**Robotic lawn mower with an arm**

**Who and why**
- Buyer: a garden-equipment rental firm. Units go to a new lawn each week, get hard use and are hosed down on return.
- Ordinary robot mowers stop at toys, hoses and watering cans. This one must move them aside and carry on.

**Volume and maker**
- 3,000 a year.
- The maker is an outdoor-equipment firm with machining, sheet-metal, welding and assembly shops. Its suppliers cover plastics, rubber, castings, forgings, extrusions, pressed powder, printed parts, finishing and electronics.

**Size and mass**
- Passes a 600 mm gate and fits an 850 mm van bay.
- At most 35 kg, for two people to lift.

**Mowing**
- Cut at least 350 mm wide, with height adjustable from 40 to 80 mm.
- Blades at 3,000 rpm.
- Climbs 25° and keeps every wheel on the ground with one wheel 20 mm high.
- Turns without scuffing the turf.

**Arm**
- Lifts 1 kg, in objects up to 70 mm across at the grip.
- Picks from the ground 150 mm ahead of the mower and sets down at either side, clear of the wheels.
- Grips objects lying at any angle and sets them upright.
- Holds its load if power fails.

**Power**
- 2.5 hours a charge at an average 90 W.
- Uses the firm's existing docks: 32.4 V nominal, two contacts 32 mm apart, 136 mm above the ground.

**Environment and safety**
- IP56 throughout. Works up to 40 °C, stored down to −20 °C.
- IEC 60335-2-107.
- A stop control within easy reach removes drive power from wheels, blades and arm, even if software hangs.
- Blades stop when the mower is lifted. It senses an obstacle on contact.

**Design reasoning**

I start with two load cases, because they size most of the machine: the 25° slope and the stretched arm.

At the 35 kg limit the slope pulls back with 35 × 9.81 × sin 25° = 145 N. I add about 31 N for rolling in grass, so the wheels must push 176 N. A geared hub motor of 5 N m on a 90 mm wheel radius gives 56 N. Two driven wheels give 111 N and fail; four give 222 N. That rules out plain casters at the front. Four studded tyres would climb, but the front pair would drag sideways in every turn. So the rear wheels get studs, and each driven front wheel carries two staggered rows of eight free rollers, which let it move sideways.

The front wheels hang on 44 mm wishbones that swing 15° each way, which is 22.8 mm of travel. The rear axle is a plain tube.

**Two discs, set askew**

One disc that cuts 397 mm would need a guard about 410 mm long. Two discs share the width under a guard 258 mm long, which leaves room for a low battery behind them. The single disc would add some 150 mm to a 739 mm machine and break the 850 mm limit.

The two blade circles are 198.8 mm across and stand 203 mm apart, so they clear by 4 mm. Side by side they would leave a strip of grass that wide. I turn their line to 77° from the direction of travel. The spacing across the lawn becomes 203 × sin 77° = 197.8 mm, and the tracks overlap by 1 mm. Each disc has six swinging blades and its own motor. A stepper and screw raise both discs on two guide posts, from 30 to 99 mm.

**Where the arm stands**

Placing a hand anywhere takes three axes and pointing it any way takes three more, so the arm has six. Its base stands 158 mm ahead of the middle, and the arm folds back over the deck. To pick 150 mm ahead of the bumper with the hand straight down, the wrist must be about 390 mm from the shoulder. The links reach 192 + 253 = 445 mm. Turned sideways, the same pose sets an object down 115 mm outside the body. With the base in the middle of the mower the links would have to grow by about 100 mm, and the shoulder would exceed its motor's rating.

The forearm runs 90 mm off the elbow axis. Folded, it passes over the shoulder drum with 8 mm to spare; in line with the elbow it would hit the drum.

Straight out, 1 kg at 682 mm loads the shoulder with 6.7 N m. I estimate 12 to 13 N m more for the arm's own 4 kg, so 19 to 20 N m in all. The large drive has a 0.3 N m motor and a 100:1 strain wave reducer. At 70 % efficiency that gives 21 N m, and the reducer is rated 24. The elbow needs about 12 N m. The base turns about a vertical axis, but its bearing takes the full tilting moment: 2 × 20 N m / 33 mm = 1.2 kN, against 3.83 kN. The three wrist axes need under 4 N m. They get a smaller drive of 6 N m, with a bearing of 1.9 kN. A spring brake of 0.25 N m in each drive holds 25 N m at the output when power fails.

I considered putting the elbow motor at the shoulder with a belt. A large drive weighs about half a kilogram, so the move saves 0.5 × 9.81 × 0.192 = 0.9 N m and adds a belt run to seal. Each drive stays in its joint.

Six M3 screws on a 19 mm circle fasten each output. At the 38 N m peak they must resist 4.0 kN of slip. Plain faces hold about 6 × 2 kN × 0.15 = 1.8 kN, so the three large hubs get diamond-coated friction shims on both faces. The small hubs have none: they hold their rated 6 N m more than twice over, but could slip at the 18 N m peak, so they need shims too before release.

The gripper has a wide finger and a narrow thumb on four-bar links. A self-locking 400 N actuator moves both through a double rack. The pads open to 79 mm at their heels and 125 mm at their tips, and close parallel. Averaged over the travel each pad presses with about 40 N. At a friction of 0.5, 1 kg needs 10 N between parallel pads. Round a 70 mm object the pads still lean about 20° each, which pushes it outward and uses up most of that friction. With the hand straight down that leaves 2 × 40 × (0.5 × cos 20° − sin 20°) = 10 N, barely the weight of 1 kg. Before release the finger links must be re-proportioned to keep the pads nearly parallel at that width, and the pad force worked out again.

**Keeping water out and loads off the plastic**

The main electronics sit in a PP-GF30 tub, and each arm joint has its own board. Its lid closes on a 4 mm foam gasket squeezed to 2.6 mm. If the arm were bolted to the lid, the plastic would creep under it. Four aluminium posts therefore pass through tub and lid and carry the load into a cast front beam. On a 70 mm square, 20 N m puts about 143 N into each post with the arm straight ahead, and 202 N into two of them with it turned by 45°.

Nine rubber lips seal the arm's running gaps, each against a hard ring. Silicone in a rebate seals each link's seam, behind a metal-to-metal land that keeps the bores true.

The arm's supply is a flat ribbon that rolls in a U at the first five joints. Two 0.25 mm² cores serve each pole, so 4.2 A through 1.5 m each way drops 4.2 × 0.0175 × 3 / 0.5 = 0.44 V. The wrist camera's cable runs outside, tied to the hand and strapped to the upper link.

**Making 3,000 a year**

This volume keeps moulds and dies busy. The shell, body and bumper are ASA for sunlight, with draft and one main parting direction. The arm's links are A380 die castings, split lengthwise so that each half leaves its die, with the drum bores finished after casting. Glass-filled nylon links would bend roughly ten times as far. The drive housings and hubs are turned, because they locate bearings. Finger links and rack are flat shapes, so they are pressed and sintered. Discs and small plates are laser cut. Motors, reducers, bearings, dampers, battery, cameras and LiDAR are bought; the arm's motors and slim brakes are made to order.

**Stopping**

The red bar behind the arm moves a magnet at each end. The two switches sit in series with the drive relay's coil and its precharge, so pressing the bar removes drive power without software, and the arm's brakes close. The bumper reaches 269 mm to each side, 1 mm past the front wheels; at 252 mm they would stand 16 mm outside it and could meet an obstacle unsensed. It has 6 mm of travel on two rods. Their slots leave 0.76 mm to each side. Cooling from 20 to −20 °C shrinks the 170 mm between the rods by about 0.6 mm, or 0.3 mm a side, so they don't bind. Two more switches see the front wheels hang when the mower is lifted. On uneven ground one wheel alone can droop to within 1.4 mm of that, so the controller has to wait for both.

**Assembly and service**

Beams and posts go on the tub first, then the cutting deck, bumper and wheels, then the boards and lid. The arm base bolts to its posts, the covers drop over it, and the arm is built outward from the turntable. Nose tray, discs and battery go in last, from below. With the nose tray and discs off, the lid's 16 screws and the four under the arm's posts can be reached from below, so lid, covers and arm lift off together. A link that has been opened needs fresh sealant.

**Check against the brief**

- Gate and van bay: met, 539 mm wide against 600 and 739 mm long against 850.
- Mass: met by estimate at 28 kg; the first build must be weighed.
- Cut: met, 397 mm wide against 350, and 30 to 99 mm high against 40 to 80. The blade motors are rated at 3,000 rpm.
- Slope: met on torque; grip on wet grass is to be tested. Uneven ground: met, 22.8 mm against 20. Turf scuffing: to be tested.
- Arm: reach, set-down and holding without power are met. So are gripping at any angle and setting upright: the tool rolls through 240°, and a level hand 100 mm above the ground, its wrist 302 mm out from the shoulder, needs √(302² + 233²) = 381 mm of the 445 mm. The fingers open past 70 mm, but holding 1 kg that wide has nothing in hand: it is missed with these finger links, and is to be tested with the new ones. The 1 kg lift at full stretch isn't shown: on estimated masses the shoulder has only 5 to 10 % in hand. The arm must be weighed, and lightened or given a stronger shoulder drive if it needs more than 21 N m.
- Run time: not shown. 243 Wh / 90 W = 2.7 h, but 2.5 h takes 93 % of a new pack's rating, and a worn pack holds less. Draw and usable energy are to be measured, and cells added if they fall short. Dock voltage and contact positions: met, 32.4 V, 32 mm apart and 136 mm up.
- Stop control: met in the circuit, and in reach on top, 190 mm in from the tail. Blades stopping on a lift: met through the controller when both front wheels hang; missed for a lift at the tail or at one side, which leaves the blades turning. The rear axle is bolted fast, so it must be given springs that let it drop and a switch at each wheel; then a lift at either end or side can stop the blades. Contact sensing: met across the front, wheels included; missed at the sides and tail, which have no bumper. Both need contact sensors of their own before release.
- IP56: missed at the wrist camera, which has no stated IP rating. Before release it needs a sealed case with a window or a rated substitute; extra weight there eats into the shoulder's margin. IP56 elsewhere, the temperature range and IEC 60335-2-107: to be tested.
- Volume: the processes suit 3,000 a year. Not costed.

None of the changes called for here is in the model yet: it still has the present finger links, small hubs without shims, a rear axle bolted fast with no lift switches, and a wrist camera with no sealed case, and it has no contact sensors at the sides or tail.

Some weak spots stay open. Each fork carries its link on one side only, so its sag and twist must be worked out. The ribbon loops need a flex test. The outside camera cable can snag, and must be held closer to the arm. The discs' tracks overlap by only 1 mm, so a mower that crabs by more than about 1.3° on a side slope can leave a strip up to 4 mm wide; their line must be set below 77°, with room for a longer guard. The cut also stops 71 mm short of the body's side, so edges need a trimmer; the buyer has yet to be asked about that.

design.py (build123d, millimetres) builds the pieces and their assembly, and ends with product, the parts list, where each made piece names the folder of its shop programs. Its other words: bodies: what moves as one, the first standing still; joins: how the copies of a body hold; joints: a tree, each at 0 in the pose drawn; stops: copies that meet at the end of a range; loops: pins that close a linkage; couples: gears, screws, belts and cables; rolls: how it runs on the floor; springs: their two ends; cables: drawn only; order: each copy with the way it comes from, and how far; show: about six seconds of the product at work; along: threaded on before the wire is fixed; slings: cloth or cord fast to two bodies; yearly: how many are made in a year; spec: the ratings, loads, sizes and flows of such a product; drives: what moves each axis; tools: tool points with their payload. Part 1 of 5:

FILE: design.py
"""All-wheel-drive robotic lawn mower with a folding six-axis arm. x forward, y to the left, z up."""

import math
from collections import defaultdict, namedtuple
from functools import cache
from types import SimpleNamespace

from build123d import *


DRAFT = math.tan(math.radians(1))
LEAST_DRAFT = math.tan(math.radians(0.6))
CORE_DRAFT = math.tan(math.radians(3))
SIDES = (1, -1)  # left, right
PILOT = {2.9: 2.3, 3.5: 2.8, 4.2: 3.3}  # cored holes for thread-forming screws
PITCH = {2: 0.4, 2.5: 0.45, 3: 0.5, 4: 0.7, 5: 0.8, 6: 1, 10: 1}  # M10 is the fine thread

# Shell and body. A ring runs from the nose by its corner, the front notch, both corners of the wing,
# the rear notch and the tail's corner to the tail; rings go from the foot to the crown.
SHELL_WALL, BODY_WALL, SHELL_GAP = 3.3, 3.3, 1.2
SHELL_RINGS = (
    ((374, 0, 110), (352, 120, 110), (133, 152, 110), (74, 244, 110), (-86, 241, 110), (-156, 156, 110), (-303, 136, 110), (-324, 0, 110)),
    ((368, 0, 197), (346, 112, 195), (128, 146, 211), (66, 236, 177), (-82, 231, 183), (-158, 148, 229), (-294, 123, 229), (-312, 0, 229)),
    ((316, 0, 217), (302, 84, 217), (138, 116, 240), (50, 144, 236), (-80, 140, 239), (-158, 116, 241), (-254, 95, 238), (-270, 0, 238)),
    ((228, 0, 237), (212, 56, 237), (130, 82, 246), (46, 96, 251), (-80, 94, 251), (-140, 86, 249), (-186, 68, 247), (-194, 0, 247)),
    ((160, 0, 253), (150, 30, 253), (100, 45, 253), (40, 52, 253), (-60, 50, 253), (-100, 45, 253), (-130, 35, 253), (-135, 0, 253)))
EASE_ROUND = ((0.5, 0.5), (0.3, 0.2), (0.12, 0.2), (0.16, 0.12), (0.12, 0.16), (0.25, 0.2), (0.3, 0.3), (0.5, 0.5))  # share of each side in a corner's blend
SHELL_EASE = ((0.04, 0.08), (0.4, 0.5), (0.5, 0.5))
SHELL_RIM = ((400, 189, 0), (122, 189, 30), (70, 135, 20), (-84, 143, 20), (-160, 218, 40), (-360, 222, 0))  # lower edge from the side: x, z, radius
BODY_RINGS = (
    ((385, 0, 40), (368, 162, 40), (134, 163, 40), (92, 270, 40), (-70, 270, 40), (-140, 178, 40), (-340, 170, 40), (-349, 0, 40)),
    ((379, 0, 110), (361, 154, 110), (132, 159, 158), (88, 267, 119), (-66, 267, 122), (-138, 174, 140), (-335, 166, 143), (-345, 0, 143)),
    ((374, 0, 120), (355, 143, 120), (129, 150, 168), (71, 238, 131), (-82, 236, 134), (-153, 155, 162), (-329, 148, 158), (-341, 0, 152)),
    ((368, 0, 168), (346, 117, 172), (127, 146, 180), (69, 236, 137), (-81, 233, 141), (-155, 150, 200), (-326, 144, 200), (-338, 0, 200)),
    ((365, 0, 184), (343, 110, 184), (125, 143, 190), (67, 234, 146), (-80, 231, 150), (-155, 146, 210), (-291, 121, 212), (-309, 0, 212)))
BODY_EASE = ((0.03, 0.15), (0.15, 0.1), (0.1, 0.15), (0.15, 0.15))
BODY_FOOT = ((400, 97, 0), (320, 97, 4), (304, 130, 20), (262, 148, 30), (160, 146, 20), (138, 128, 10), (130, 50, 4), (76, 50, 2), (64, 82, 8), (-44, 82, 8),
             (-56, 50, 2), (-176, 52, 6), (-196, 126, 20), (-274, 126, 20), (-292, 54, 6), (-370, 54, 0))  # lower edge with the wheel arches: x, z, radius
BODY_OPENING = ((420, 62, 0), (296, 62, 5), (296, 44, 5), (236, 44, 5), (216, 68, 10), (138, 94, 60), (46, 105, 200), (-102, 103, 100), (-190, 82, 20))
SHELL_SCREWS = ((282, 62, 203), (165, 117, 209), (-170, 122, 214), (-282, 50, 210))  # x, y, top of the lid's tower
CROSSBAR_X, CROSSBAR_Z, CROSSBAR_W, SPRUE_TOP = -95, 223, 20, 248
GRILLE_SLOTS, GRILLE_PITCH = 33, 6
PORT_W, PORT_Z, PORT_H, PORT_BACK, CONTACT_Y = 70, 136, 24, 338, 16
HANDLE_W, HANDLE_Z, HANDLE_H = 134, 124, 20
LIGHT_W, LIGHT_Z, LIGHT_H = 244, 183, 10
SIDE_GUARD, GUARD_LEAN, GUARD_RIBS = (10, 265.7, 67), 2.1, 13

# Deck, stop bar, LiDAR, camera pod, bumper
DECK = ((232, 0, 120), (212, 62, 22), (136, 88, 120), (45, 99, 400), (-100, 97, 200), (-182, 76, 20), (-189, 0, 400))  # half outlines: x, y, radius
DECK_FOOT, DECK_TOP, DECK_WALL = 230, 263, 2.5
PANEL, PANEL_T = ((92, 44, 12), (20, 72, 100), (-112, 68, 6)), 1.5
DECK_SCREWS, DECK_SEAT, DECK_HOLE = ((56, 42), (-52, 50)), 238, (102, 32)
STOP, STOP_X, STOP_POST_Y, STOP_SWITCH_Y = ((-118, 66, 4), (-156, 62, 14)), -137, 40, 54
STOP_FLOOR, STOP_TOP, STOP_TRAVEL, SWITCH_REACH = 251, 267, 4, 10
STOP_DRAIN, DRAIN_D = (-149, 48), 5
LIDAR_X, LIDAR_FOOT, LIDAR_D, LIDAR_H, COLLAR_R = 273, 213, 44, 40, 36
POD = ((48, 172, 8), (59, 186, 10), (57, 212, 12))  # y, z, radius
POD_BACK, POD_FRONT, POD_Z, POD_RIBS = 322, 366, 191, 11
POD_EAR, LENS_Y, CAMERA_SCREW_Y, CAMERA_BACK = (308, 50, 200), 32, 14, 348
BUMPER = ((390, 90, 500), (358, 269, 8), (338, 269, 8), (338, 150, 30), (322, 112, 15))  # it covers the front wheels
BUMPER_FOOT, BUMPER_TOP, BUMPER_BACK, BUMPER_TRAVEL, STRIP_Z = 56, 90, 322, 6, 66
ROD_Y, ROD_Z, ROD_L, LUG_X, BUMP_SWITCH, BUMP_MAGNET_Z = 85, 74, 50, 294, (302, 45), 106
ROD_SLOT, SLOT_DEPTH = (9.5, 8.03), 23  # the rods float sideways, so that the bumper can swing and grow with the heat
CORNER_STOP_Y, CORNER_TRAVEL = 75, BUMPER_TRAVEL + 0.3  # a knock on a corner ends here, short of the wheel

# Wheels and suspension
WHEEL_R, AXLE_X, HUB_Y = 90, 235, 190
HUB_D, HUB_L, HUB_FLANGE, HUB_FLANGE_T, HUB_BOLTS_R, AXLE_D, AXLE_L = 100, 50, 126, 4, 57, 14, 19
WHEEL_W, COVER_R, COVER_T = 66, 76, 8
TYRE_BORE_R, TYRE_BACK, TREAD_R, STUDS, STUD_ROWS, STUD_PITCH = 75, 10, 82, 20, 5, 11.5
TYRE_TOP = WHEEL_W + 4
RIM_R = TYRE_BORE_R + 1.7  # the tyre is stretched on
BOLT_HOLE, INSERT_SEAT = 4.4, 3  # a rim's bolt tubes end in a wall on which the cover's inserts bear
ROLLERS, ROLLER_R, ROLLER_L, ROLLER_PIN = 8, 76, 42, 55
FRAME_T = WHEEL_W / 4
PIVOT_Y, WISHBONE_L, PIVOT_RISE, WISHBONE_SWING, EAR_X, PIVOT_D = 122, 44, 27, 15, 14, 5
DAMPER_SEAT = 16
LEG_T = 6.4
LEG_FACE = EAR_X + 0.4 + LEG_T  # outside of a wishbone's legs
LIFT_SWITCH = (AXLE_X - LEG_FACE - 8.5, 143.3, 119)  # its screw; the upper wishbone's magnet comes before it when the wheel hangs
SET_SCREWS = (5, 14)  # from the motor's face
TUBE_D, TUBE_BORE, TUBE_BOLT_Y, TUBE_CABLE_Y = 25, 13, 60, 86

# Tub, lid and what they hold
TUB = ((262, 92, 25), (104, 92, 15), (62, 146, 25), (-58, 146, 25), (-98, 100, 15), (-262, 100, 25))
TUB_FLOOR, TUB_RIM, TUB_WALL, FLANGE_W, LID_GAP, GASKET_T = 119, 191, 3, 12, 2.6, 4
FLOOR_TOP, LID_Z = TUB_FLOOR + TUB_WALL, TUB_RIM + LID_GAP
LID_TOP, DOME_TOP, TURRET_TOP = LID_Z + TUB_WALL, 228, 252
DOME = ((88, 96, 15), (58, 144, 22), (-55, 144, 22), (-76, 112, 15))
LID_SCREWS = ((269.5, 30), (215, 99.5), (125, 99.5), (30, 153.5), (-40, 153.5), (-135, 107.5), (-214, 107.5), (-269.5, 20))  # driven from below: lid, covers and arm lift off as one
BATTERY_X, BATTERY, WELL_RIM, BATTERY_EAR = -163, (62, 168, 78), 58, 43
HATCH, HATCH_SCREW, HATCH_T = ((43, 58, 6), (35, 88, 6), (-35, 88, 6), (-43, 58, 6)), (38.3, 50), 3
HATCH_Z, BATTERY_FOOT = WELL_RIM - LID_GAP, WELL_RIM + 0.2
BATTERY_TOP = BATTERY_FOOT + BATTERY[2]
CORD, GROOVE = 1.5, 1.15  # the O-rings of posts, motors and caps
BOSS_TOP = FLOOR_TOP + 10
FRONT_SCREWS, REAR_SCREWS = ((190, 76), (235, 76)), ((-215, 45), (-250, 45))
GLAND_HOLE, GLAND_PITCH, BUSH_HOLE = 12.7, 1.27, 8  # PG7, one cable in each
STUD_HOLE, VENT, ANTENNA = 10.3, (-110, 40), (-205, 0)
LID_GLANDS = {"LiDAR": (222, -14, -1), "camera": (222, 14, -1), "arm": (158, 0, -1), "wrist camera": (100, 22, 1), "stop": (-137, -30, 1)}  # x, y, dome up or down
WHEEL_GLAND_X, BUMP_GLAND_X, SIDE_GLAND_DROP, CHARGE_GLAND_DROP = 192, 140, 36, 18  # in the walls, under the rim
MAIN_BOARD, MAIN_AT, MAIN_HOLES = (130, 110), (-168, 0, 148), (60, 50)
DRIVE_BOARD, DRIVE_HOLES, BOARD_T = (40, 48), ((16, 20), (-16, -20)), 1.6
MAIN_PLUGS = {"battery": (22, -46), "charge": (-2, 46), "converter": (36, 46), "computer": (18, 46), "lift": (-26, 46), "stop": (-6, -47), "left bump": (-22, -47), "right bump": (-38, -47),
              **{f"drive {k + 1}": (56, 32.5 - 13 * k) for k in range(6)}}
DRIVE_PLUGS = {"supply": (-12, 18), "motor": (9, -18)}
DRIVES_AT = ((-80, 52), (-80, 0), (-80, -52), (88, 52), (88, 0), (88, -52))
COMPUTER_X, CONVERTER_X, MODULE_EAR = 228, 158, 60
BEAM_T = 4
BEAM = ((315, 60, 10), (296, 98, 6), (262, 110, 6), (208, 110, 6), (178, 86, 20), (112, 46, 10))
PORT_SCREWS = (306, 18)
TRAY_BACK, TRAY_FRONT, TRAY_HALF, TRAY_FLOOR, TRAY_SCREWS, BEAM_BOSS = 140, 312, 137, 46, ((205, 92), (260, 62)), 7

# Cutting deck
CUT, CUT_LOW, CUT_HIGH = 60, 30, 99
MOWER_X, DISC_SPAN, DISC_SKEW = 5, 203, 77  # the discs' line stands 77 degrees to x, so that their tracks meet
DISC_D, DISC_T, BLADES, BLADE, BLADE_PIVOT, BLADE_END = 166, 2, 6, (35, 18, 0.6), 73, 9
GUARD_R, GUARD_Z, CUP_R, BRIDGE_Z, MOTOR_D, MOTOR_H, MOTOR_BOLTS_R, STANDOFF_X = 106, 15, 29.6, 107, 50, 52, 19, 17
DISC_Z, DISC_BOLTS_R, MOTOR_RING = 1, 16, 45
CUP_HOLE_R, BELLOWS_R, BELLOWS_WALL, BELLOWS_T, BELLOWS_LIP, FOLDS = 32.8, (30.3, 39), 2.4, 2.5, 2, 5
GUIDE_X, GUIDE_D, LIFT_PLATE_Z, BRIDGE_T, BUSH = 36, 8, 218.5, 4, (-5, 12)
NEMA17_HOLES, NUT_HOLES, LIFT_LEAD = 31, 16, 2  # NEMA 17 flange, Tr8 x 2 screw

# Arm
ARM_X, SHOULDER_Z, UPPER_L, FORE_L, CRANK = 158, 333, 192, 236, 90
UPPER_ANGLE, FORE_ANGLE, HAND_ANGLE, POST_ANGLE = 171, 37.5, 3, 74
FOOT_SQUARE, FOOT_T, J1_Z = 70, 5, 284
DRUM_R, WRIST_R, DRUM_HALF, CAN_R, CAN_END = 32.5, 31, 29, 29, 94
CHEEK_R, CHEEK_IN, CHEEK_OUT, HUB_FACE = 29, 29.5, 39, 35.5
CHEEK_FOOT, CHEEK_HALF, CHEEK_SCREW, BLOCK_FACE = 45.5, 20, (13, 40), 34.5
CAP_R, CAP_SEAT_R, CAP_H, CAP_MOUTH, OPENING_R = 24.7, 22.3, 4.5, 1.9, 20.8
LINK_WALL, BAR_HALF, BAR_W, FORK_X = 2.5, 21, 20, 150
CARRIER_ROOM, PRONG_POCKET = 51.2, ((FORK_X + 1, 9.5, 1), (FORK_X + 13.5, 9.5, 1), (FORK_X + 22.5, 21.4, 1), (FORK_X + 1, 18.8, 1))
UPPER_SCREWS = ((70, 0), (135, 11), (135, -11))
POST_L, POST_HALF, POST_W, POST_PINS = 104, 18.5, 16, ((82, 7), (96, -7))
SLIM_W, THICK_W, FORE_END, J4_X, J6_X = 19, 27.5, 190, 181, 96
BRIDGE_NECK_R, BRIDGE_FOOT, BRIDGE_SLOT_Y = 15.5, 11, 18  # the bus rolls round the neck and leaves by the slot
TIE_X, STRAP_X, STRAP_W = 34, 92, 20
TURNTABLE_R, RING_R, RING_H = 44, 57, 13
HUB_R, HUB_SCREWS_R, PILOT_H = 12.5, 9.5, 1.5  # every joint's output: six M3 on a 19 circle, pilot 25
RATIO, RADIAL_ANGLES, BOARD_R, BOARD_SCREW_R, BOARD_GAP = 100, (60, 240), 20, 15, 1.2
ROTOR_BEARING, BRAKE_D, BRAKE_H, BRAKE_BORE, RING_T = (5, 8, 2.5), 34, 6.5, 6, 0.8
END_FLOAT = 0.5  # the housing's bearing locates the rotor; the hub's slides in its seat
MAGNET_PROUD = 1  # the encoder's magnet stands out of the steel shaft, which would short its field
# Joint cartridges, measured inward from the hub's face
LARGE = SimpleNamespace(name="Large", r=30, nose_r=23.9, step=14.5, bearing=(41, 8), cup_r=22.5, boss=11, spline=(32.4, 38.9), wave_top=43.5, pcd=54, screw=3,
                        pitch_d=43.18, boss_d=27.2, boss_pcd=19, wave_d=18.8, shaft_d=8, set_screw=5, stator=(48, 33.5), stack=(46, 56), coil=3, rotor_bore=25,
                        flange=49, neck_r=26, shoulder=62, bevel=2.5, tail_r=18.3, floor=66, end=70, radial=(20, 42.5), shim=0.15)
SMALL = SimpleNamespace(name="Small", r=25, nose_r=19.6, step=8.2, bearing=(36, 5), cup_r=19, boss=8, spline=(26.5, 32.5), wave_top=36.5, pcd=44, screw=2.5,
                        pitch_d=35.56, boss_d=23, boss_pcd=17, wave_d=14.6, shaft_d=6, set_screw=4, stator=(38, 24.5), stack=(39, 47), coil=3, rotor_bore=16,
                        flange=45, neck_r=21, shoulder=53, bevel=0, tail_r=20, floor=57, end=61, radial=(20, 41.5), shim=0)
LEAD_R = 21  # where a large motor's lead leaves its housing's shoulder, inside the seal

# The arm's bus: a ribbon of six high-flex FEP cores of 0.25 mm2, two for 24 V, two for ground and two for CAN
RIBBON_T, RIBBON_W, LOOP_R, LOOP_Z, CHANNEL_W, NOTCH = 1, 5.4, 26.4, 32.75, 15, (8, 3)

# The arm's seals. At each running gap a lip seal is pressed into the link and bears on a hard ring across the gap.
Seal = namedtuple("Seal", "name seat_r lip_r")
DRUM_SEAL, WRIST_SEAL, ROLL_SEAL = Seal("Drum seal", 30.5, 26.7), Seal("Wrist seal", 29, 26.7), Seal("Roll seal", 25.5, 22.8)
SEAT_DEPTH, RUNNING_GAP, SEAL_PRESS, LIP_PRELOAD = 3, 0.5, 0.2, 0.5
WEAR_IN, WEAR_OUT, WEAR_T = 1.5, 0.9, 0.5  # a wear ring, from the lip's radius
SEAM_LAND, SEAM_W, SEAM_DEPTH = 1.25, 2.3, 0.7  # one half of each link has a rebate for the sealant behind the land on which the halves meet
COLLAR_T, COLLAR_Y, POTTING_END = 0.8, 76.5, 33  # the sealant's collar round the elbow's post, and where the potting in a cover cheek ends
FOOT_RING, FOOT_CORD, FOOT_GROOVE = 66, 2.5, (3.4, 1.9)
HEAD_CORD, HEAD_GROOVE, WASHER_T = 0.6, 0.85, 1  # under the heads of the screws that pass the arm's skin

# Gripper, along the hand from the wrist's axis
NECK_R, NECK_BORE, NECK_GROOVES, FLANGE_R, PALM_X, FLANGE_T = 21, 17, (108, 124), 29, 146, 5
PALM, PALM_IN, PALM_OUT, PALM_SCREW = ((199, 13, 8), (174, 29, 12), (PALM_X, 28, 2)), 7.8, 16, (22, 11.6)
DRIVE_PIVOT, INNER_PIVOT = (165, 18), (184, 16)
FINGER_AT, FINGER_SPLAY, FINGER_PINS = (222, 41), 28, ((-29, 25), (-9, 8))
PADDLE, THUMB = ((46, 15, 13), (18, 21, 20), (-4, 11, 6)), ((44, 9, 8), (18, 11, 20), (-4, 10, 6))  # right and left finger: x, half width, radius
PAD_T, PADDLE_T, TONGUE_T, LINK_T, FINGER_PIN_D = 3, 7, 7, 4, 4
MODULE, SECTOR_TEETH, GRIP_SWING = 1.25, 20, 47
SECTOR_R = MODULE * SECTOR_TEETH / 2
BRACKET_LEAN, BRACKET_SCREW, BRACKET_L, WRIST_CAMERA, WRIST_CAMERA_Z = 6, (162, 7.5), 24, (42, 42, 23), 58


# ---------------------------------------------------------------- sketches and features

CUT_AWAY = Mode.SUBTRACT
ON_BASE = (Align.CENTER, Align.CENTER, Align.MIN)
SIDE_VIEW = Plane.XZ
FRONT_VIEW = Plane.YZ


def polar(r, angle):
    return r * math.cos(math.radians(angle)), r * math.sin(math.radians(angle))


def both_sides(points):
    """Each (x, y, ...) on the left and on the right."""
    return [(x, side * y, *rest) for x, y, *rest in points for side in SIDES]


def whole(half):
    """The outline of which this is the left half, from front to back."""
    return [*half, *((x, -y, r) for x, y, r in reversed(half) if y)]


def with_mirror(corners):
    """An outline on the left, and its image on the right."""
    return corners, [(x, -y, r) for x, y, r in reversed(corners)]


def upright(half):
    """The outline of which this is the right-hand half, from the bottom up."""
    return [*half, *((-x, y, r) for x, y, r in reversed(half))]


def oblong(length, width, r, x=0, y=0):
    return [(x + a * length / 2, y + b * width / 2, r) for a, b in ((1, -1), (1, 1), (-1, 1), (-1, -1))]


def round_end(x, r, root, half, corner=2):
    """Outline from a root of that half width to a full round of radius r about (x, 0)."""
    reach = math.hypot(x - root, half)
    flare = math.asin(r / reach) - math.asin(half / reach)
    tip = r * math.tan(math.pi / 4 + flare / 2)
    return [(root, -half, corner), (x + r, -tip, r), (x + r, tip, r), (root, half, corner)]


def outline(corners, inset=0, z=0, plane=Plane.XY):
    """A face through corners (x, y, radius), anticlockwise, moved in by inset."""
    points, bends = [Vector(x, y, z) for x, y, _ in corners], []
    for k, point in enumerate(points):
        back, on = (points[k - 1] - point).normalized(), (points[(k + 1) % len(points)] - point).normalized()
        half, middle, way = math.acos(back.dot(on)) / 2, (back + on).normalized(), math.copysign(1, on.cross(back).Z)
        tip = point + middle * (way * inset / math.sin(half))
        r = corners[k][2] and max(corners[k][2] - way * inset, 0.5)
        bends.append((tip + back * (r / math.tan(half)), tip + middle * (r / math.sin(half) - r), tip + on * (r / math.tan(half)), r))
    edges = []
    for k, (start, middle, end, r) in enumerate(bends):
        if r:
            edges.append(Edge.make_three_point_arc(start, middle, end))
        if (bends[(k + 1) % len(bends)][0] - end).length > 1e-4:
            edges.append(Edge.make_line(end, bends[(k + 1) % len(bends)][0]))
    return plane * Face(Wire(edges))


def sections(corners, *levels, plane=Plane.XY):
    """The outline at each (height, inset), to be lofted."""
    return [outline(corners, inset, z, plane) for z, inset in levels]


def drafted(corners, z0, z1, inset=0, draft=DRAFT, plane=Plane.XY):
    """Two sections that narrow from z0 toward z1."""
    return sections(corners, (z0, inset), (z1, inset + draft * abs(z1 - z0)), plane=plane)


def profile(*points, plane=Plane.XZ):
    """A face through (radius, height), to be revolved or extruded."""
    return plane * Face(Wire.make_polygon([Vector(*p) for p in points]))


def below(edge, lift=0, floor=-100):
    """Seen from the side: all that lies under an edge (x, z, radius) which runs from the nose to the tail."""
    edge = [(x, z + lift, r) for x, z, r in edge]
    return outline([(600, floor, 0), (600, edge[0][1], 0), *edge[1:-1], (-600, edge[-1][1], 0), (-600, floor, 0)], plane=SIDE_VIEW)


def peg(d, z0, z1, mode=Mode.ADD, draft=DRAFT):
    """A boss or a cored hole, d across at z1 and wider toward z0."""
    wide = d / 2 + draft * abs(z1 - z0)
    radii = (wide, d / 2) if z1 > z0 else (d / 2, wide)
    with Locations((0, 0, min(z0, z1))):
        Cone(*radii, abs(z1 - z0), align=ON_BASE, mode=mode)


def rod(d, z0, z1, mode=Mode.ADD):
    """A plain round, or with CUT_AWAY a plain hole, between two heights."""
    with Locations((0, 0, min(z0, z1))):
        Cylinder(d / 2, abs(z1 - z0), align=ON_BASE, mode=mode)


def pilot_hole(size, mouth, floor):
    """A deep cored hole for a thread-forming screw, to size over its first turns."""
    peg(PILOT[size] + 2 * LEAST_DRAFT * (4 - abs(floor - mouth)), mouth, floor, CUT_AWAY, LEAST_DRAFT)


def slab(x0, x1, y0, y1, z0, z1, mode=Mode.ADD):
    with Locations(((x0 + x1) / 2, (y0 + y1) / 2, (z0 + z1) / 2)):
        Box(abs(x1 - x0), abs(y1 - y0), abs(z1 - z0), mode=mode)


# A drilled hole: its mouth, direction, size and depth; tap or ream is the finished size, sink the countersink's.
Drilled = namedtuple("Drilled", "at along d depth tap tap_depth sink ream", defaults=(0, 0, 0, 0))


def tapped(at, along, size, depth, blind=True):
    return Drilled(at, along, round(size - PITCH[size], 2), depth + (3 if blind else 4) * PITCH[size], size, depth + (0 if blind else 2) * PITCH[size])


def reamed(at, along, d, depth):
    return Drilled(at, along, round(d - 0.2, 1) if d < 13 else round(d) - 0.25, depth + 2, ream=d)


def drill(holes):
    """Cuts drilled, tapped, reamed and countersunk holes."""
    for hole in holes:
        r = (hole.ream or hole.d) / 2
        mouth = [(hole.tap / 2, -0.01), (hole.tap / 2, hole.tap_depth), (r, hole.tap_depth)] if hole.tap else [(hole.sink / 2, -0.01), (hole.sink / 2, 0), (r, hole.sink / 2 - r)] if hole.sink else [(r, -0.01)]
        frame = Plane(hole.at, z_dir=hole.along)
        shape = profile((0, -0.01), *mouth, (r, hole.depth), (0, hole.depth + 0.6 * r), plane=Plane(frame.origin, frame.x_dir, -frame.y_dir))
        revolve(shape, Axis(hole.at, hole.along), mode=CUT_AWAY)


def spans(points, ease, closed):
    """Quadratic Bezier spans along a polygon whose corners are blended over the given shares of their sides."""
    count, out = len(points), []
    ease = ease if closed else ((0, 0), *ease, (0, 0))
    for k in range(count if closed else count - 1):
        here, back, on, (before, after) = points[k], points[k - 1], points[(k + 1) % count], ease[k]
        start, end = here + (on - here) * after, on + (here - on) * ease[(k + 1) % count][0]
        if after:
            out.append((here + (back - here) * before, here, start))
        if after + ease[(k + 1) % count][0] < 0.999:
            out.append((start, (start + end) / 2, end))
    return out


def net(rings):
    return [[Vector(p) for p in (*ring, *((x, -y, z) for x, y, z in ring[-2:0:-1]))] for ring in rings]


def shrunk(grid, wall):
    """The net of a skin that lies one wall inside this one. Its first and last ring stay level."""
    out = []
    for j, ring in enumerate(grid):
        out.append([])
        for k, point in enumerate(ring):
            rounds = (point - ring[k - 1], ring[(k + 1) % len(ring)] - point)
            ups = [b[k] - a[k] for a, b in zip(grid[max(j - 1, 0):j + 1], grid[max(j, 1):j + 2])]
            normals, shift = [a.cross(b).normalized() for a in rounds for b in ups], Vector()
            for _ in range(6):
                shift += sum((n * (wall - n.dot(shift)) for n in normals), Vector()) / len(normals)
            shift = Vector(shift.X, shift.Y, 0.3 * wall) if j == 0 else Vector(0, 0, wall) if j == len(grid) - 1 else shift
            out[-1].append(point - shift)
    return out


def skin(grid, ease):
    """The solid inside a smooth skin over a net of rings."""
    around = (*EASE_ROUND, *(pair[::-1] for pair in EASE_ROUND[-2:0:-1]))
    rows, faces = [spans(ring, around, True) for ring in grid], []
    for k in range(len(rows[0])):
        rails = [spans([row[k][i] for row in rows], ease, False) for i in range(3)]
        faces += [Face.make_bezier_surface([list(rail[j]) for rail in rails]) for j in range(len(rails[0]))]
    faces += [Face(Wire([Edge.make_bezier(*span) for span in row])) for row in (rows[0], rows[-1])]
    return Solid(Shell(faces)).fix()


# ---------------------------------------------------------------- shell, body, deck and bumper

@cache
def shell_form(wall=0):
    return skin(shrunk(net(SHELL_RINGS), wall), SHELL_EASE)


@cache
def body_form(wall=0):
    grid = net(BODY_RINGS) + shrunk(net(SHELL_RINGS), SHELL_WALL + SHELL_GAP)[1:]
    return skin(shrunk(grid, wall), (*BODY_EASE, (0.2, SHELL_EASE[0][1]), *SHELL_EASE[1:]))


def collar_outline():
    return [(LIDAR_X + x, y, 16) for x, y in (polar(COLLAR_R, 30 + 60 * k) for k in range(6))]


def pod_notch(floor):
    """The gap that takes the camera pod; it widens upward."""
    return drafted(oblong(100, 2 * POD[1][0] + 3, 4, POD_BACK + 48.5), 230, floor)


def make_shell():
    with BuildPart() as fittings:
        for x, y, z in both_sides(SHELL_SCREWS):
            with Locations((x, y)):
                peg(7.8, 255, z + BODY_WALL, draft=LEAST_DRAFT)
                pilot_hole(4.2, z + BODY_WALL, 255)
        with Locations(*both_sides([POD_EAR[:2]])):
            peg(6, 255, POD_EAR[2], draft=LEAST_DRAFT)
            pilot_hole(2.9, POD_EAR[2], 255)
        loft(drafted(collar_outline(), 250, LIDAR_FOOT - SHELL_WALL, -3.6), ruled=True)
        add(shell_form(SHELL_WALL / 2), mode=Mode.INTERSECT)
    with BuildPart() as shell:
        add(shell_form())
        add(shell_form(SHELL_WALL), mode=CUT_AWAY)
        extrude(below(SHELL_RIM), 300, both=True, mode=CUT_AWAY)
        add(fittings.part)
        loft(drafted(whole(DECK), 262, 222, -0.9), ruled=True, mode=CUT_AWAY)
        loft(drafted(collar_outline(), 250, LIDAR_FOOT, -1), ruled=True, mode=CUT_AWAY)
        loft(pod_notch(180), ruled=True, mode=CUT_AWAY)
        for y, d in ((15, 3.4), (-15, 3.4), (0, 10)):  # LiDAR's screws and cable
            with Locations((LIDAR_X, y)):
                rod(d, LIDAR_FOOT - 4, LIDAR_FOOT, CUT_AWAY)
    return shell.part


def port_window():
    return drafted(oblong(PORT_W + 2, PORT_H + 2, 4, 0, PORT_Z), 440, 355, draft=0.012, plane=FRONT_VIEW)


def tail_window(width, z, height, inset=0):
    return drafted(oblong(width + 2, height + 2, 4, 0, z), -410, -318, inset, 0.012, FRONT_VIEW)


def crossbar(inset, lift=0, beyond=0):
    """The U that ties both sides together under the deck; the moulding is fed through it."""
    return drafted(oblong(CROSSBAR_W + beyond, 2 * (BODY_OPENING[7][1] + 2.5 - inset), 0, CROSSBAR_X), 255, CROSSBAR_Z + lift)


def make_body():
    with BuildPart() as wells:
        for x, y, z in both_sides(SHELL_SCREWS):
            with Locations((x, y)):
                peg(16, 255, z)
        add(body_form(BODY_WALL / 2), mode=Mode.INTERSECT)
    with BuildPart() as tie:
        loft(crossbar(0), ruled=True)
        add(body_form(BODY_WALL / 2), mode=Mode.INTERSECT)
        loft(crossbar(3.5, 4, 2), ruled=True, mode=CUT_AWAY)
        with Locations((CROSSBAR_X, 0)):
            peg(4.6, CROSSBAR_Z + 4, SPRUE_TOP)
    with BuildPart() as body:
        add(body_form())
        add(body_form(BODY_WALL), mode=CUT_AWAY)
        extrude(below(BODY_FOOT), 300, both=True, mode=CUT_AWAY)
        add(wells.part)
        loft(drafted(whole(BODY_OPENING), 262, 194), ruled=True, mode=CUT_AWAY)
        add(tie.part)
        loft(pod_notch(POD[0][1] - 0.5), ruled=True, mode=CUT_AWAY)
        for x, y, z in both_sides(SHELL_SCREWS):
            with Locations((x, y)):
                peg(10.5, 255, z + BODY_WALL, CUT_AWAY)
                rod(4.8, z, z + BODY_WALL, CUT_AWAY)
        for window in (port_window(), tail_window(HANDLE_W, HANDLE_Z, HANDLE_H), tail_window(LIGHT_W, LIGHT_Z, LIGHT_H)):
            loft(window, ruled=True, mode=CUT_AWAY)
        slots = [k * GRILLE_PITCH for k in range(-(GRILLE_SLOTS // 2), GRILLE_SLOTS // 2 + 1)]
        extrude([outline(oblong(13, 3, 0, -319 + y * y / 1150, y), z=196) for y in slots], 20, mode=CUT_AWAY)
    return body.part


def make_tail_reflector():
    with BuildPart() as lens:
        loft(tail_window(LIGHT_W, LIGHT_Z, LIGHT_H, 0.1), ruled=True)
        add(body_form(), mode=Mode.INTERSECT)
        add(body_form(BODY_WALL), mode=CUT_AWAY)
    return lens.part


def make_side_guard():
    """Ribbed plate behind the notch in the side skirt; z points outward."""
    with BuildPart() as guard:
        extrude(outline(oblong(116, 46, 3)), -2.5)
        for k in range(GUARD_RIBS):
            extrude(outline(oblong(2, 28, 0.9, 8 * (k - GUARD_RIBS // 2))), 2)
    return guard.part


def make_deck():
    wall, seat = DECK_WALL, DECK_TOP - PANEL_T
    with BuildPart() as deck:
        loft(sections(whole(DECK), (DECK_FOOT, 0), (256, 2), (261, 6), (DECK_TOP, 14)), ruled=True)
        loft(sections(whole(DECK), (DECK_FOOT - 1, wall), (255, 2 + wall), (DECK_TOP - wall - 2, 7.5), (DECK_TOP - wall, 15)), ruled=True, mode=CUT_AWAY)
        loft(drafted(whole(PANEL), seat, seat - wall, -2), ruled=True)
        loft(drafted(whole(STOP), seat, STOP_FLOOR - wall, -3.2), ruled=True)
        with Locations(*both_sides(DECK_SCREWS)):
            peg(14, seat, DECK_SEAT)
            peg(9, DECK_TOP, DECK_SEAT + wall, CUT_AWAY)
            rod(4, DECK_SEAT, seat, CUT_AWAY)
        extrude(outline(whole(PANEL), -0.2, seat), 3, mode=CUT_AWAY)
        loft(drafted(whole(STOP), DECK_TOP + 1, STOP_FLOOR, -0.7), ruled=True, mode=CUT_AWAY)
        with Locations(*both_sides([(STOP_X, STOP_POST_Y)])):  # guides of the stop bar
            peg(8.4, STOP_FLOOR, STOP_FLOOR + 8)
            rod(6, STOP_FLOOR - wall, DECK_TOP, CUT_AWAY)
        with Locations(*both_sides([(STOP_X + SWITCH_REACH, STOP_SWITCH_Y)])):  # for the stop switches
            peg(6, STOP_FLOOR, STOP_FLOOR + 7.5)
            rod(PILOT[2.9], STOP_FLOOR - wall, STOP_FLOOR + 6, CUT_AWAY)
        with Locations(*both_sides([STOP_DRAIN])):  # rain leaves the stop bar's well
            peg(DRAIN_D, STOP_FLOOR, STOP_FLOOR - wall, CUT_AWAY)
        with Locations((ARM_X, 0)):
            rod(2 * TURNTABLE_R + 2, DECK_TOP - 4, DECK_TOP, CUT_AWAY)
        with Locations(DECK_HOLE):  # wrist camera's cable
            rod(BUSH_HOLE, DECK_TOP - 4, DECK_TOP, CUT_AWAY)
    return deck.part


def make_deck_panel():
    with BuildPart() as panel:
        extrude(outline(whole(PANEL)), PANEL_T)
    return panel.part


def make_stop_bar():
    foot, roof = STOP_FLOOR + STOP_TRAVEL, STOP_TOP - 2.5
    with BuildPart() as bar:
        loft(sections(whole(STOP), (foot, 0), (STOP_TOP - 2, 0.3), (STOP_TOP, 2.5)), ruled=True)
        loft(sections(whole(STOP), (foot - 1, 2), (roof - 1, 2.3), (roof, 3.4)), ruled=True, mode=CUT_AWAY)
        with Locations(*both_sides([(STOP_X, STOP_POST_Y)])):
            peg(5.3, roof, STOP_FLOOR - DECK_WALL, draft=LEAST_DRAFT)
            pilot_hole(2.9, STOP_FLOOR - DECK_WALL, roof - 1)
        with Locations(*both_sides([(STOP_X, STOP_SWITCH_Y)])):  # a magnet at each end, so that a press on either trips it
            peg(9.5, roof, foot + 0.5)
            peg(4.5, foot + 0.5, roof, CUT_AWAY)
            rod(6.2, foot + 0.5, foot + 3.5, CUT_AWAY)
    return bar.part


def make_lidar_collar():
    top = LIDAR_FOOT + 21
    with BuildPart() as collar:
        loft(sections(collar_outline(), (LIDAR_FOOT, 0), (top - 11, 0.3), (top, 7)), ruled=True)
        loft(sections(collar_outline(), (LIDAR_FOOT - 1, 2), (top - 11.6, 2.3), (top - 3, 7.5)), ruled=True, mode=CUT_AWAY)
        with Locations((LIDAR_X, 0)):
            rod(LIDAR_D + 0.6, top - 4, top, CUT_AWAY)
    return collar.part


def pod_pane():
    return oblong(94, 24, 10, 0, POD_Z)


def pod_holes():
    return [Drilled((x, y, z - 3.2), (0, 0, 1), 3.2, 3.5) for x, y, z in both_sides([POD_EAR])]


def pod_moulding():
    x, y, z = POD_EAR
    with BuildPart() as pod:
        loft(sections(upright(POD), (POD_BACK, 0), (POD_FRONT - 4, 3.4), (POD_FRONT, 6.5), plane=FRONT_VIEW), ruled=True)
        loft(sections(upright(POD), (POD_BACK - 1, 3), (POD_FRONT - 4, 6.4), plane=FRONT_VIEW), ruled=True, mode=CUT_AWAY)
        extrude(outline(pod_pane(), -0.1, POD_FRONT - 1.5, FRONT_VIEW), 2, mode=CUT_AWAY)
        for k in range(POD_RIBS):
            across = 4.4 * (k - POD_RIBS // 2)
            loft(sections(oblong(2, 4, 0, across, POD[2][1]), (POD_BACK + 28, -0.1), (POD_BACK + 6, 0.15), plane=FRONT_VIEW), ruled=True, mode=CUT_AWAY)
        for side in SIDES:  # ears and camera bosses
            loft([outline(oblong(wide, thick, 0, side * (y - 5 - grown + wide / 2), z - 1.56), z=end, plane=FRONT_VIEW)
                  for end, wide, thick, grown in ((x - 5, 11.4, 3, 0), (POD_BACK, 11.9, 3.4, 0.2), (POD_FRONT - 3.5, 9, 4.2, 0.7))], ruled=True)
            with Locations(FRONT_VIEW.location * Pos(side * CAMERA_SCREW_Y, POD_Z)):
                peg(6, POD_FRONT - 3, CAMERA_BACK + 2)
                pilot_hole(2.9, CAMERA_BACK + 2, POD_FRONT - 4)
            with Locations(FRONT_VIEW.location * Pos(side * LENS_Y, POD_Z)):
                rod(16, POD_FRONT - 5, POD_FRONT, CUT_AWAY)
    return pod.part


def make_camera_pod():
    with BuildPart() as pod:
        add(pod_moulding())
        drill(pod_holes())
    return pod.part


def make_pod_window():
    with BuildPart() as pane:
        extrude(outline(pod_pane(), z=POD_FRONT - 1.5, plane=FRONT_VIEW), 1.5)
    return pane.part


def port_pocket():
    return drafted(oblong(PORT_W, PORT_H, 3, 0, PORT_Z), 400, PORT_BACK, -0.6, plane=FRONT_VIEW)


def make_charging_port():
    low, high = TUB_FLOOR, PORT_Z + PORT_H / 2 + 2.6
    with BuildPart() as port:
        loft(drafted(oblong(25, PORT_W + 6, 2, PORT_BACK + 9.5), low + 2, high), ruled=True)
        extrude(outline(oblong(64, 52, 4, PORT_BACK - 7), z=low), 3)
        loft(port_pocket(), ruled=True, mode=CUT_AWAY)
        with Locations(*both_sides([PORT_SCREWS])):
            rod(4, low, low + 3, CUT_AWAY)
        with Locations(*(FRONT_VIEW.location * Pos(side * CONTACT_Y, PORT_Z) for side in SIDES)):
            rod(4.2, PORT_BACK - 4, PORT_BACK, CUT_AWAY)
    return port.part


CONTACT = ((1.6, -13), (2, -12.4), (2, 0), (5, 0), (5, 1.5), (4, 2.5))  # an M4 stud


def make_charging_contact():
    with BuildPart() as contact:
        revolve(profile((0, CONTACT[0][1]), *CONTACT, (0, CONTACT[-1][1])), Axis.Z)
    return contact.part


def bumper_form():
    return sections(whole(BUMPER), (BUMPER_FOOT, 0), (BUMPER_TOP - 7, 0.6), (BUMPER_TOP, 6))


def bumper_holes():
    return [Drilled((BUMPER_BACK, side * ROD_Y, ROD_Z), (1, 0, 0), 6.2, 6) for side in SIDES]


def bumper_moulding():
    x, y = BUMP_SWITCH
    with BuildPart() as bumper:
        loft(bumper_form(), ruled=True)
        loft(sections(whole(BUMPER), (BUMPER_FOOT - 1, 3), (BUMPER_TOP - 8.4, 3.6), (BUMPER_TOP - 3, 7.4)), ruled=True, mode=CUT_AWAY)
        for side in SIDES:  # end stops with the switches' magnets, and ribs
            for across, travel in ((y, BUMPER_TRAVEL), (CORNER_STOP_Y, CORNER_TRAVEL)):
                loft(drafted(oblong(24, 3.6, 1, LUG_X + travel + 12, side * across), BUMPER_FOOT, BUMPER_TOP - 10, draft=LEAST_DRAFT), ruled=True)
            with Locations((x + SWITCH_REACH, side * y)):
                peg(9.5, BUMPER_FOOT, BUMP_MAGNET_Z, draft=LEAST_DRAFT)
                peg(5, BUMPER_FOOT, BUMP_MAGNET_Z - 5, CUT_AWAY, LEAST_DRAFT)
                rod(6.2, BUMP_MAGNET_Z - 3, BUMP_MAGNET_Z, CUT_AWAY)
    return bumper.part


def make_bumper():
    with BuildPart() as bumper:
        add(bumper_moulding())
        drill(bumper_holes())
    return bumper.part


def make_bumper_strip():
    with BuildPart() as strip:
        loft(sections(whole(BUMPER), (STRIP_Z - 5, -1.2), (STRIP_Z - 2, -3), (STRIP_Z, -3.1), (STRIP_Z + 2, -3), (STRIP_Z + 5, -1.2)), ruled=True)
        loft(bumper_form(), ruled=True, mode=CUT_AWAY)
        loft(sections(oblong(60, 522, 0, 385), (STRIP_Z - 6, 0.3), (STRIP_Z, 0), (STRIP_Z + 6, 0.3)), ruled=True, mode=Mode.INTERSECT)
    return strip.part


# ---------------------------------------------------------------- wheels: z is the axle, 0 on the hub motor's flange

def wheel_bolts():
    return PolarLocations(HUB_BOLTS_R, 4, 45)


def make_wheel_cover():
    top = COVER_T
    with BuildPart() as cover:
        revolve(profile((0, 0), (0, top), (13, top), (15, top - 1.2), (21, top - 1.2), (24, 2.5), (COVER_R - 11, 2.5), (COVER_R - 8, top), (COVER_R - 2, top), (COVER_R, top - 2.5), (COVER_R + 0.1, 0)), Axis.Z)
        for angle in range(45, 360, 90):
            spoke = Plane.XY.rotated((0, 0, angle))
            loft(sections([(16, -9, 0), (COVER_R - 6, -7, 0), (COVER_R - 6, 7, 0), (16, 9, 0)], (2, 0), (top - 0.6, 4), plane=spoke), ruled=True)
            loft(sections([(15, -6, 0), (COVER_R - 6.5, -4, 0), (COVER_R - 6.5, 4, 0), (15, 6, 0)], (0, 0), (top - 3, 3), plane=spoke), ruled=True, mode=CUT_AWAY)
            loft(sections(oblong(6, 22, 2.5, 43), (2, 0), (4.3, 1), plane=spoke.rotated((0, 0, 45))), ruled=True)
        revolve(profile((0, 0), (22, 0), (19.5, top - 3.7), (0, top - 3)), Axis.Z, mode=CUT_AWAY)
        revolve(profile((COVER_R - 9.5, 0), (COVER_R - 2.5, 0), (COVER_R - 3.2, top - 2.5), (COVER_R - 7, top - 2.5)), Axis.Z, mode=CUT_AWAY)
        with wheel_bolts():  # bosses for the inserts
            rod(9.4, 0, top - 2.9)
            peg(4.95, 0, 6, CUT_AWAY, LEAST_DRAFT)
    return cover.part


def make_rear_rim():
    """A dished drum open to the outside, whose four tubes carry the cover's bolts."""
    lean, inner, seat, lip = (WHEEL_W - TYRE_BACK) * LEAST_DRAFT, HUB_D / 2 + 0.3, HUB_FLANGE / 2 + 1, TYRE_BACK - 2.5
    with BuildPart() as rim:
        revolve(profile((inner, 0), (seat, 0), (RIM_R - 1, lip), (RIM_R + 3, lip), (RIM_R + 3, TYRE_BACK), (RIM_R + lean, TYRE_BACK), (RIM_R, WHEEL_W), (RIM_R - 2.4, WHEEL_W),
                        (RIM_R - 2.4 - lean, TYRE_BACK), (seat - 0.6, 3), (inner, 3)), Axis.Z)
        with wheel_bolts():
            peg(10.4, 0, WHEEL_W, draft=LEAST_DRAFT)
        for angle in range(45, 360, 90):
            loft(drafted(oblong(15, 3, 0, RIM_R - 8.5), 2, WHEEL_W - 14, draft=LEAST_DRAFT, plane=Plane.XY.rotated((0, 0, angle))), ruled=True)
        revolve(profile((seat, 0), (RIM_R, 0), (RIM_R, lip), (RIM_R - 1, lip)), Axis.Z, mode=CUT_AWAY)
        with wheel_bolts():
            peg(5.6, 0, WHEEL_W - INSERT_SEAT, CUT_AWAY, LEAST_DRAFT)
            peg(BOLT_HOLE, WHEEL_W - INSERT_SEAT, WHEEL_W, CUT_AWAY, LEAST_DRAFT)
    return rim.part


def make_rear_tyre():
    lean, top = (WHEEL_W - TYRE_BACK) * LEAST_DRAFT, TYRE_TOP
    with BuildPart() as stud:
        loft([outline(oblong(a, b, r), z=z, plane=FRONT_VIEW) for a, b, r, z in ((14, 10.5, 2.5, TREAD_R - 1), (4.5, 4.5, 1.2, WHEEL_R))], ruled=True)
    with BuildPart() as tyre:
        revolve(profile((TYRE_BORE_R + lean, TYRE_BACK), (TREAD_R - 1.5, TYRE_BACK), (TREAD_R, TYRE_BACK + 1.5), (TREAD_R, top - 1.5), (TREAD_R - 1.5, top), (COVER_R + 0.5, top),
                        (COVER_R + 0.5, WHEEL_W), (TYRE_BORE_R, WHEEL_W)), Axis.Z)
        with Locations(*(Pos(0, 0, (TYRE_BACK + top) / 2 + STUD_PITCH * (row - STUD_ROWS // 2)) * Rot(0, 0, (k + row % 2 / 2) * 360 / STUDS) for row in range(STUD_ROWS) for k in range(STUDS))):
            add(stud.part)
    return tyre.part


def roller_place(k):
    """A roller's middle in its frame; z is its axis."""
    return Rot(0, 0, k * 360 / ROLLERS) * Pos(ROLLER_R, 0, 0) * Rot(90, 0, 0)


def make_omni_frame():
    """Half of one row: two close on the rollers' pins at z = 0."""
    pitch, inner, outer = 360 / ROLLERS, HUB_D / 2 + 0.3, 2 * ROLLER_R - WHEEL_R - 1.5
    gap = ROLLER_L / 2 + 0.5
    flank = lambda u: Vector(u, gap).rotate(Axis.Z, -pitch / 2)
    spoke = [(flank(u).X, side * -flank(u).Y, r) for u, side, r in ((ROLLER_R - 12, -1, 0), (ROLLER_R + 6.5, -1, 1), (ROLLER_R + 6.5, 1, 1), (ROLLER_R - 12, 1, 0))]
    with BuildPart() as frame:
        revolve(profile((inner, 0), (inner + 2.2, 0), (inner + 2.5, FRAME_T - 3), (outer - 2.6, FRAME_T - 3), (outer - 2.3, 0), (outer, 0), (outer - 0.3, FRAME_T), (inner + 0.2, FRAME_T)), Axis.Z)
        for k in range(ROLLERS):
            plane = Plane.XY.rotated((0, 0, (k + 0.5) * pitch))
            loft(sections([(outer - 1.8, -3.6, 0), *spoke, (outer - 1.8, 3.6, 0)], (0, 0), (2.2, 0.1), (4.4, 1.6), plane=plane), ruled=True)
            loft([outline(oblong(long, thick, 0, outer - 1.5 + long / 2), z=z, plane=plane) for long, thick, z in ((21.5, 2.8, 4), (2, 2.3, FRAME_T - 2))], ruled=True)
        with Locations(*(roller_place(k) for k in range(ROLLERS))):
            Cylinder(2, ROLLER_PIN + 0.4, mode=CUT_AWAY)
        with Locations(*(Pos(*polar(HUB_BOLTS_R, 90 * k + side * pitch / 4)) for k in range(4) for side in SIDES)):
            peg(9.4, FRAME_T, 0, draft=LEAST_DRAFT)
            peg(BOLT_HOLE, 0, FRAME_T, CUT_AWAY, LEAST_DRAFT)
    return frame.part


def roller_outline():
    """Half of the barrel, which follows the wheel's circle, with its grooves."""
    crown = lambda z: math.sqrt(WHEEL_R ** 2 - z * z) - ROLLER_R
    points = [(crown(0), 0)]
    for z in (3.5, 10, 16):
        points += [(crown(z - 0.9), z - 0.9), (crown(z) - 0.9, z - 0.3), (crown(z) - 0.9, z + 0.3), (crown(z + 0.9), z + 0.9)]
    return [*points, (crown(19.5), 19.5), (crown(19.5) - 1.6, ROLLER_L / 2)]


def make_omni_roller():
    end = ROLLER_L / 2
    half = [*roller_outline(), (7.9, end), (7.5, 2), (4.9, 2), (4.5, end), (2.3, end), (2.12, 0)]
    with BuildPart() as roller:
        revolve(profile(*half, *((r, -z) for r, z in reversed(half[1:-1]))), Axis.Z)
    return roller.part


# ---------------------------------------------------------------- axles and suspension

def wishbone_holes():
    magnet = Drilled((-LEG_FACE, WISHBONE_L / 2, 0), (1, 0, 0), 6.2, 3)  # filled in the upper wishbones only
    return [*(reamed((-EAR_X - 7, y, 0), (1, 0, 0), PIVOT_D - 0.03, 2 * EAR_X + 14) for y in (0, WISHBONE_L)), magnet]

def wishbone_casting():
    """An H; y runs from the inner pivot to the outer one."""
    with BuildPart() as bone:
        for side in SIDES:
            loft(sections(oblong(LEG_T, WISHBONE_L + 13, 1.5, side * (LEG_FACE - LEG_T / 2), WISHBONE_L / 2), (-6, 0.15), (0, 0), (6, 0.15)), ruled=True)
        extrude(outline(oblong(12, WISHBONE_L + 12.6, 5, 0, WISHBONE_L / 2), plane=Plane((0, 0, 0), (0, 0, -1), (1, 0, 0))), 30, both=True, mode=Mode.INTERSECT)
        loft(sections(oblong(2 * EAR_X + 6, 7, 1, 0, WISHBONE_L / 2), (-3, 0.1), (0, 0), (3, 0.1)), ruled=True)
    return bone.part


def make_wishbone():
    with BuildPart() as bone:
        add(wishbone_casting())
        drill(wishbone_holes())
    return bone.part


KNUCKLE_PIVOT = HUB_Y - 1 - PIVOT_Y - WISHBONE_L


def knuckle_holes():
    pivots = [reamed((-EAR_X - 1, y, -KNUCKLE_PIVOT), (1, 0, 0), PIVOT_D + 0.03, 2 * EAR_X + 2) for y in (PIVOT_RISE, -PIVOT_RISE)]
    screws = [tapped((EAR_X, 0, 1 - z), (-1, 0, 0), 5, 9, blind=False) for z in SET_SCREWS]
    return [reamed((0, 0, 0), (0, 0, -1), AXLE_D + 0.02, AXLE_L), *screws, *pivots]


def knuckle_casting():
    """z is the axle, 0 at the hub motor; y is up."""
    deep = KNUCKLE_PIVOT + 6.5
    with BuildPart() as knuckle:
        loft(drafted(oblong(2 * EAR_X, 2 * PIVOT_RISE + 14, 2), 0, -deep), ruled=True)
        loft(drafted(oblong(2 * EAR_X - 7, 100, 0), -deep - 1, -4), ruled=True, mode=CUT_AWAY)
        extrude(outline([(PIVOT_RISE + 8, 1, 0), (-PIVOT_RISE - 8, 1, 0), (-PIVOT_RISE - 6, -deep, 6), (8 - PIVOT_RISE, -deep, 4), (-11, 1 - AXLE_L, 4), (11, 1 - AXLE_L, 4),
                         (PIVOT_RISE - 8, -deep, 4), (PIVOT_RISE + 6, -deep, 6)], plane=FRONT_VIEW), 30, both=True, mode=Mode.INTERSECT)
        peg(22, -1, 1 - AXLE_L)
        loft(drafted(oblong(2 * EAR_X - 2, 13, 0), -1, 1 - AXLE_L), ruled=True)
        peg(AXLE_D - 2, 0, -AXLE_L, CUT_AWAY, 2 * DRAFT)
    return knuckle.part


def make_knuckle():
    with BuildPart() as knuckle:
        add(knuckle_casting())
        drill(knuckle_holes())
    return knuckle.part


def arm_posts():
    return [(ARM_X + a * FOOT_SQUARE / 2, b * FOOT_SQUARE / 2) for a in SIDES for b in SIDES]


def lift_switch_seats():
    """On the outriggers' front faces; z points outward and x down."""
    return [Pos(*spot) * Rot(0, 90 - math.degrees(DRAFT), 0) for spot in both_sides([LIFT_SWITCH])]


def front_beam_holes():
    pivots = [reamed((AXLE_X + EAR_X + 1, side * PIVOT_Y, WHEEL_R + rise), (-1, 0, 0), PIVOT_D + 0.03, 2 * EAR_X + 2) for side in SIDES for rise in (PIVOT_RISE, -PIVOT_RISE)]
    pilots = [Drilled(tuple(seat.origin), tuple(-seat.z_dir), PILOT[2.9], 7) for seat in map(Plane, lift_switch_seats())]
    return pivots + pilots


def front_beam_casting():
    """Takes the wishbones, the bumper's rods and the arm's posts."""
    under, low, high = TUB_FLOOR - BEAM_T, WHEEL_R - PIVOT_RISE - 8, WHEEL_R + PIVOT_RISE + 8
    web = [(70, 98, 10), (104, 92, 10), (PIVOT_Y - 8, low, 6), (PIVOT_Y + 7, low, 6), (PIVOT_Y + 9, under, 0), (PIVOT_Y + 7, high, 6), (PIVOT_Y - 7, high, 6), (PIVOT_Y - 9, under + 1, 0)]
    with BuildPart() as gussets:  # they take a knock on the bumper back to the webs
        for side in SIDES:
            loft(drafted(oblong(152, 4, 1, LUG_X - 78, side * BUMP_SWITCH[1]), under, ROD_Z - 6, draft=LEAST_DRAFT), ruled=True)
        extrude(profile((130, under), (130, under - 14), (AXLE_X + EAR_X + 2, under - 14), (LUG_X - 6, ROD_Z - 6), (LUG_X, ROD_Z - 6), (LUG_X, under)), 60, both=True, mode=Mode.INTERSECT)
    with BuildPart() as beam:
        for side in SIDES:
            loft(sections(oblong(5, 300, 0, AXLE_X + side * (EAR_X - 2.5)), (low, 0.6), (under, 0), (high, 0.2)), ruled=True)
        extrude(outline(upright(web), plane=FRONT_VIEW), 300, mode=Mode.INTERSECT)
        loft(drafted(whole(BEAM), under, TUB_FLOOR), ruled=True)
        for side in SIDES:
            loft(drafted(oblong(5, 58, 1.5, LUG_X - 2, side * 67), under, ROD_Z - 10, draft=LEAST_DRAFT), ruled=True)
            loft(drafted(oblong(5, 22, 1.5, BUMPER_BACK - ROD_L + 2.4, side * ROD_Y), under, ROD_Z - 10, draft=LEAST_DRAFT), ruled=True)
            loft(drafted(oblong(92, 3.5, 1, AXLE_X - EAR_X - 44, side * 24), under, under - 14), ruled=True)
        add(gussets.part)
        for x, y, z in both_sides([LIFT_SWITCH]):  # outriggers for the lift switches
            for length, top in ((48, TUB_FLOOR), (10, z + 4)):
                loft(drafted(oblong(6, length, 1, x - 3, y + math.copysign(1, y) * (5 - length / 2)), under, top, DRAFT * (under - z)), ruled=True)
        for places, d in ((arm_posts(), 5.5), (both_sides(FRONT_SCREWS), 4.8), (both_sides([SHELL_SCREWS[0][:2]]), 11), (both_sides(LID_SCREWS[:2]), 9)):
            with Locations(*places):
                peg(d, under, TUB_FLOOR, CUT_AWAY)
        with Locations(*both_sides([PORT_SCREWS, *TRAY_SCREWS])):
            peg(8, under, under - BEAM_BOSS)
            rod(PILOT[3.5], under - BEAM_BOSS, TUB_FLOOR, CUT_AWAY)
        with Locations(*both_sides([BUMP_SWITCH])):
            rod(PILOT[2.9], under, TUB_FLOOR, CUT_AWAY)
    return beam.part


def make_front_beam():
    with BuildPart() as beam:
        add(front_beam_casting())
        with BuildSketch(FRONT_VIEW.offset(LUG_X)):  # guides of the bumper's rods, through both lugs
            with Locations(*((side * ROD_Y, ROD_Z) for side in SIDES)):
                SlotOverall(*ROD_SLOT)
        extrude(amount=SLOT_DEPTH, both=True, mode=CUT_AWAY)
        drill(front_beam_holes())
    return beam.part


TRAY_SEAT = TUB_FLOOR - BEAM_T - BEAM_BOSS


def make_nose_tray():
    """Closes the wheel houses and the underside of the nose; the wishbones reach through its slots."""
    rim, floor, slot = TUB_FLOOR - BEAM_T - 1, TRAY_FLOOR + 3, EAR_X + 13
    plan = oblong(300, 2 * TRAY_HALF, 15, TRAY_BACK + 150)
    edge = [(TRAY_BACK - 5, TRAY_FLOOR, 0), (TRAY_FRONT, TRAY_FLOOR, 0), (TRAY_FRONT - 3, rim, 8), (AXLE_X + slot + 2, rim, 4), (AXLE_X + slot, floor + 1, 4), (AXLE_X - slot, floor + 1, 4),
            (AXLE_X - slot - 2, rim, 4), (TRAY_BACK + 12, rim, 4), (TRAY_BACK + 6, rim - 22, 2), (TRAY_BACK - 5, rim - 22, 0)]
    with BuildPart() as tray:
        loft(drafted(plan, TRAY_FLOOR, rim + 1, draft=LEAST_DRAFT), ruled=True)
        loft(drafted(plan, rim + 1, floor, 2.7, LEAST_DRAFT), ruled=True, mode=CUT_AWAY)
        extrude(outline(edge, plane=SIDE_VIEW), 200, both=True, mode=Mode.INTERSECT)
        with Locations(*both_sides(TRAY_SCREWS)):
            peg(15, TRAY_FLOOR + 1, TRAY_SEAT)
            peg(10, TRAY_FLOOR, TRAY_SEAT - 2.5, CUT_AWAY)
            rod(4, TRAY_SEAT - 2.5, TRAY_SEAT, CUT_AWAY)
    return tray.part


def rear_block_holes():
    return [tapped((-AXLE_X, side * TUBE_BOLT_Y, TUB_FLOOR), (0, 0, -1), 5, TUB_FLOOR - WHEEL_R - TUBE_D / 2 + 1, blind=False) for side in SIDES]


def rear_block_casting():
    """Cradles the rear axle tube under the tub."""
    under = TUB_FLOOR - BEAM_T
    with BuildPart() as block:
        loft(drafted(oblong(52, 148, 8, -AXLE_X + 3), under, TUB_FLOOR), ruled=True)
        for y in (-TUBE_BOLT_Y - 10, -25, 25, TUBE_BOLT_Y + 10):
            loft(drafted(oblong(34, 5, 1.5, -AXLE_X, y), under, WHEEL_R + 3), ruled=True)
        with Locations(*both_sides([(-AXLE_X, TUBE_BOLT_Y)])):
            peg(11, under, WHEEL_R + 8)
            peg(3.2, WHEEL_R + 8, TUB_FLOOR, CUT_AWAY)
        with Locations(Pos(-AXLE_X, 0, WHEEL_R) * Rot(90, 0, 0)):
            Cylinder(TUBE_D / 2, 200, mode=CUT_AWAY)
        with Locations(*both_sides(REAR_SCREWS)):
            peg(4.8, under, TUB_FLOOR, CUT_AWAY)
    return block.part


def make_rear_block():
    with BuildPart() as block:
        add(rear_block_casting())
        drill(rear_block_holes())
    return block.part


def axle_tube_holes():
    r, wall = TUBE_D / 2, (TUBE_D - TUBE_BORE) / 2
    holes = [tapped((0, side * (HUB_Y - z), -r), (0, 0, 1), 5, wall + 1, blind=False) for side in SIDES for z in SET_SCREWS]
    holes += [Drilled((0, side * TUBE_BOLT_Y, -r), (0, 0, 1), 5.5, TUBE_D + 1) for side in SIDES]
    holes += [Drilled((0, side * TUBE_CABLE_Y, r), (0, 0, -1), BUSH_HOLE, r - 2) for side in SIDES]
    return [reamed((0, side * (HUB_Y - 1), 0), (0, -side, 0), AXLE_D, AXLE_L + 1) for side in SIDES] + holes


def make_rear_axle_tube():
    with BuildPart() as tube:
        with Locations(Rot(90, 0, 0)):
            Cylinder(TUBE_D / 2, 2 * HUB_Y - 2)
            Cylinder(TUBE_BORE / 2, 2 * HUB_Y, mode=CUT_AWAY)
        drill(axle_tube_holes())
    return tube.part


def coil(outer, wire, length):
    with BuildPart() as spring:
        rod(outer, 0, length)
        rod(outer - 2 * wire, 0, length, CUT_AWAY)
    return spring.part


DAMPER_L = math.hypot(WISHBONE_L, 2 * PIVOT_RISE)
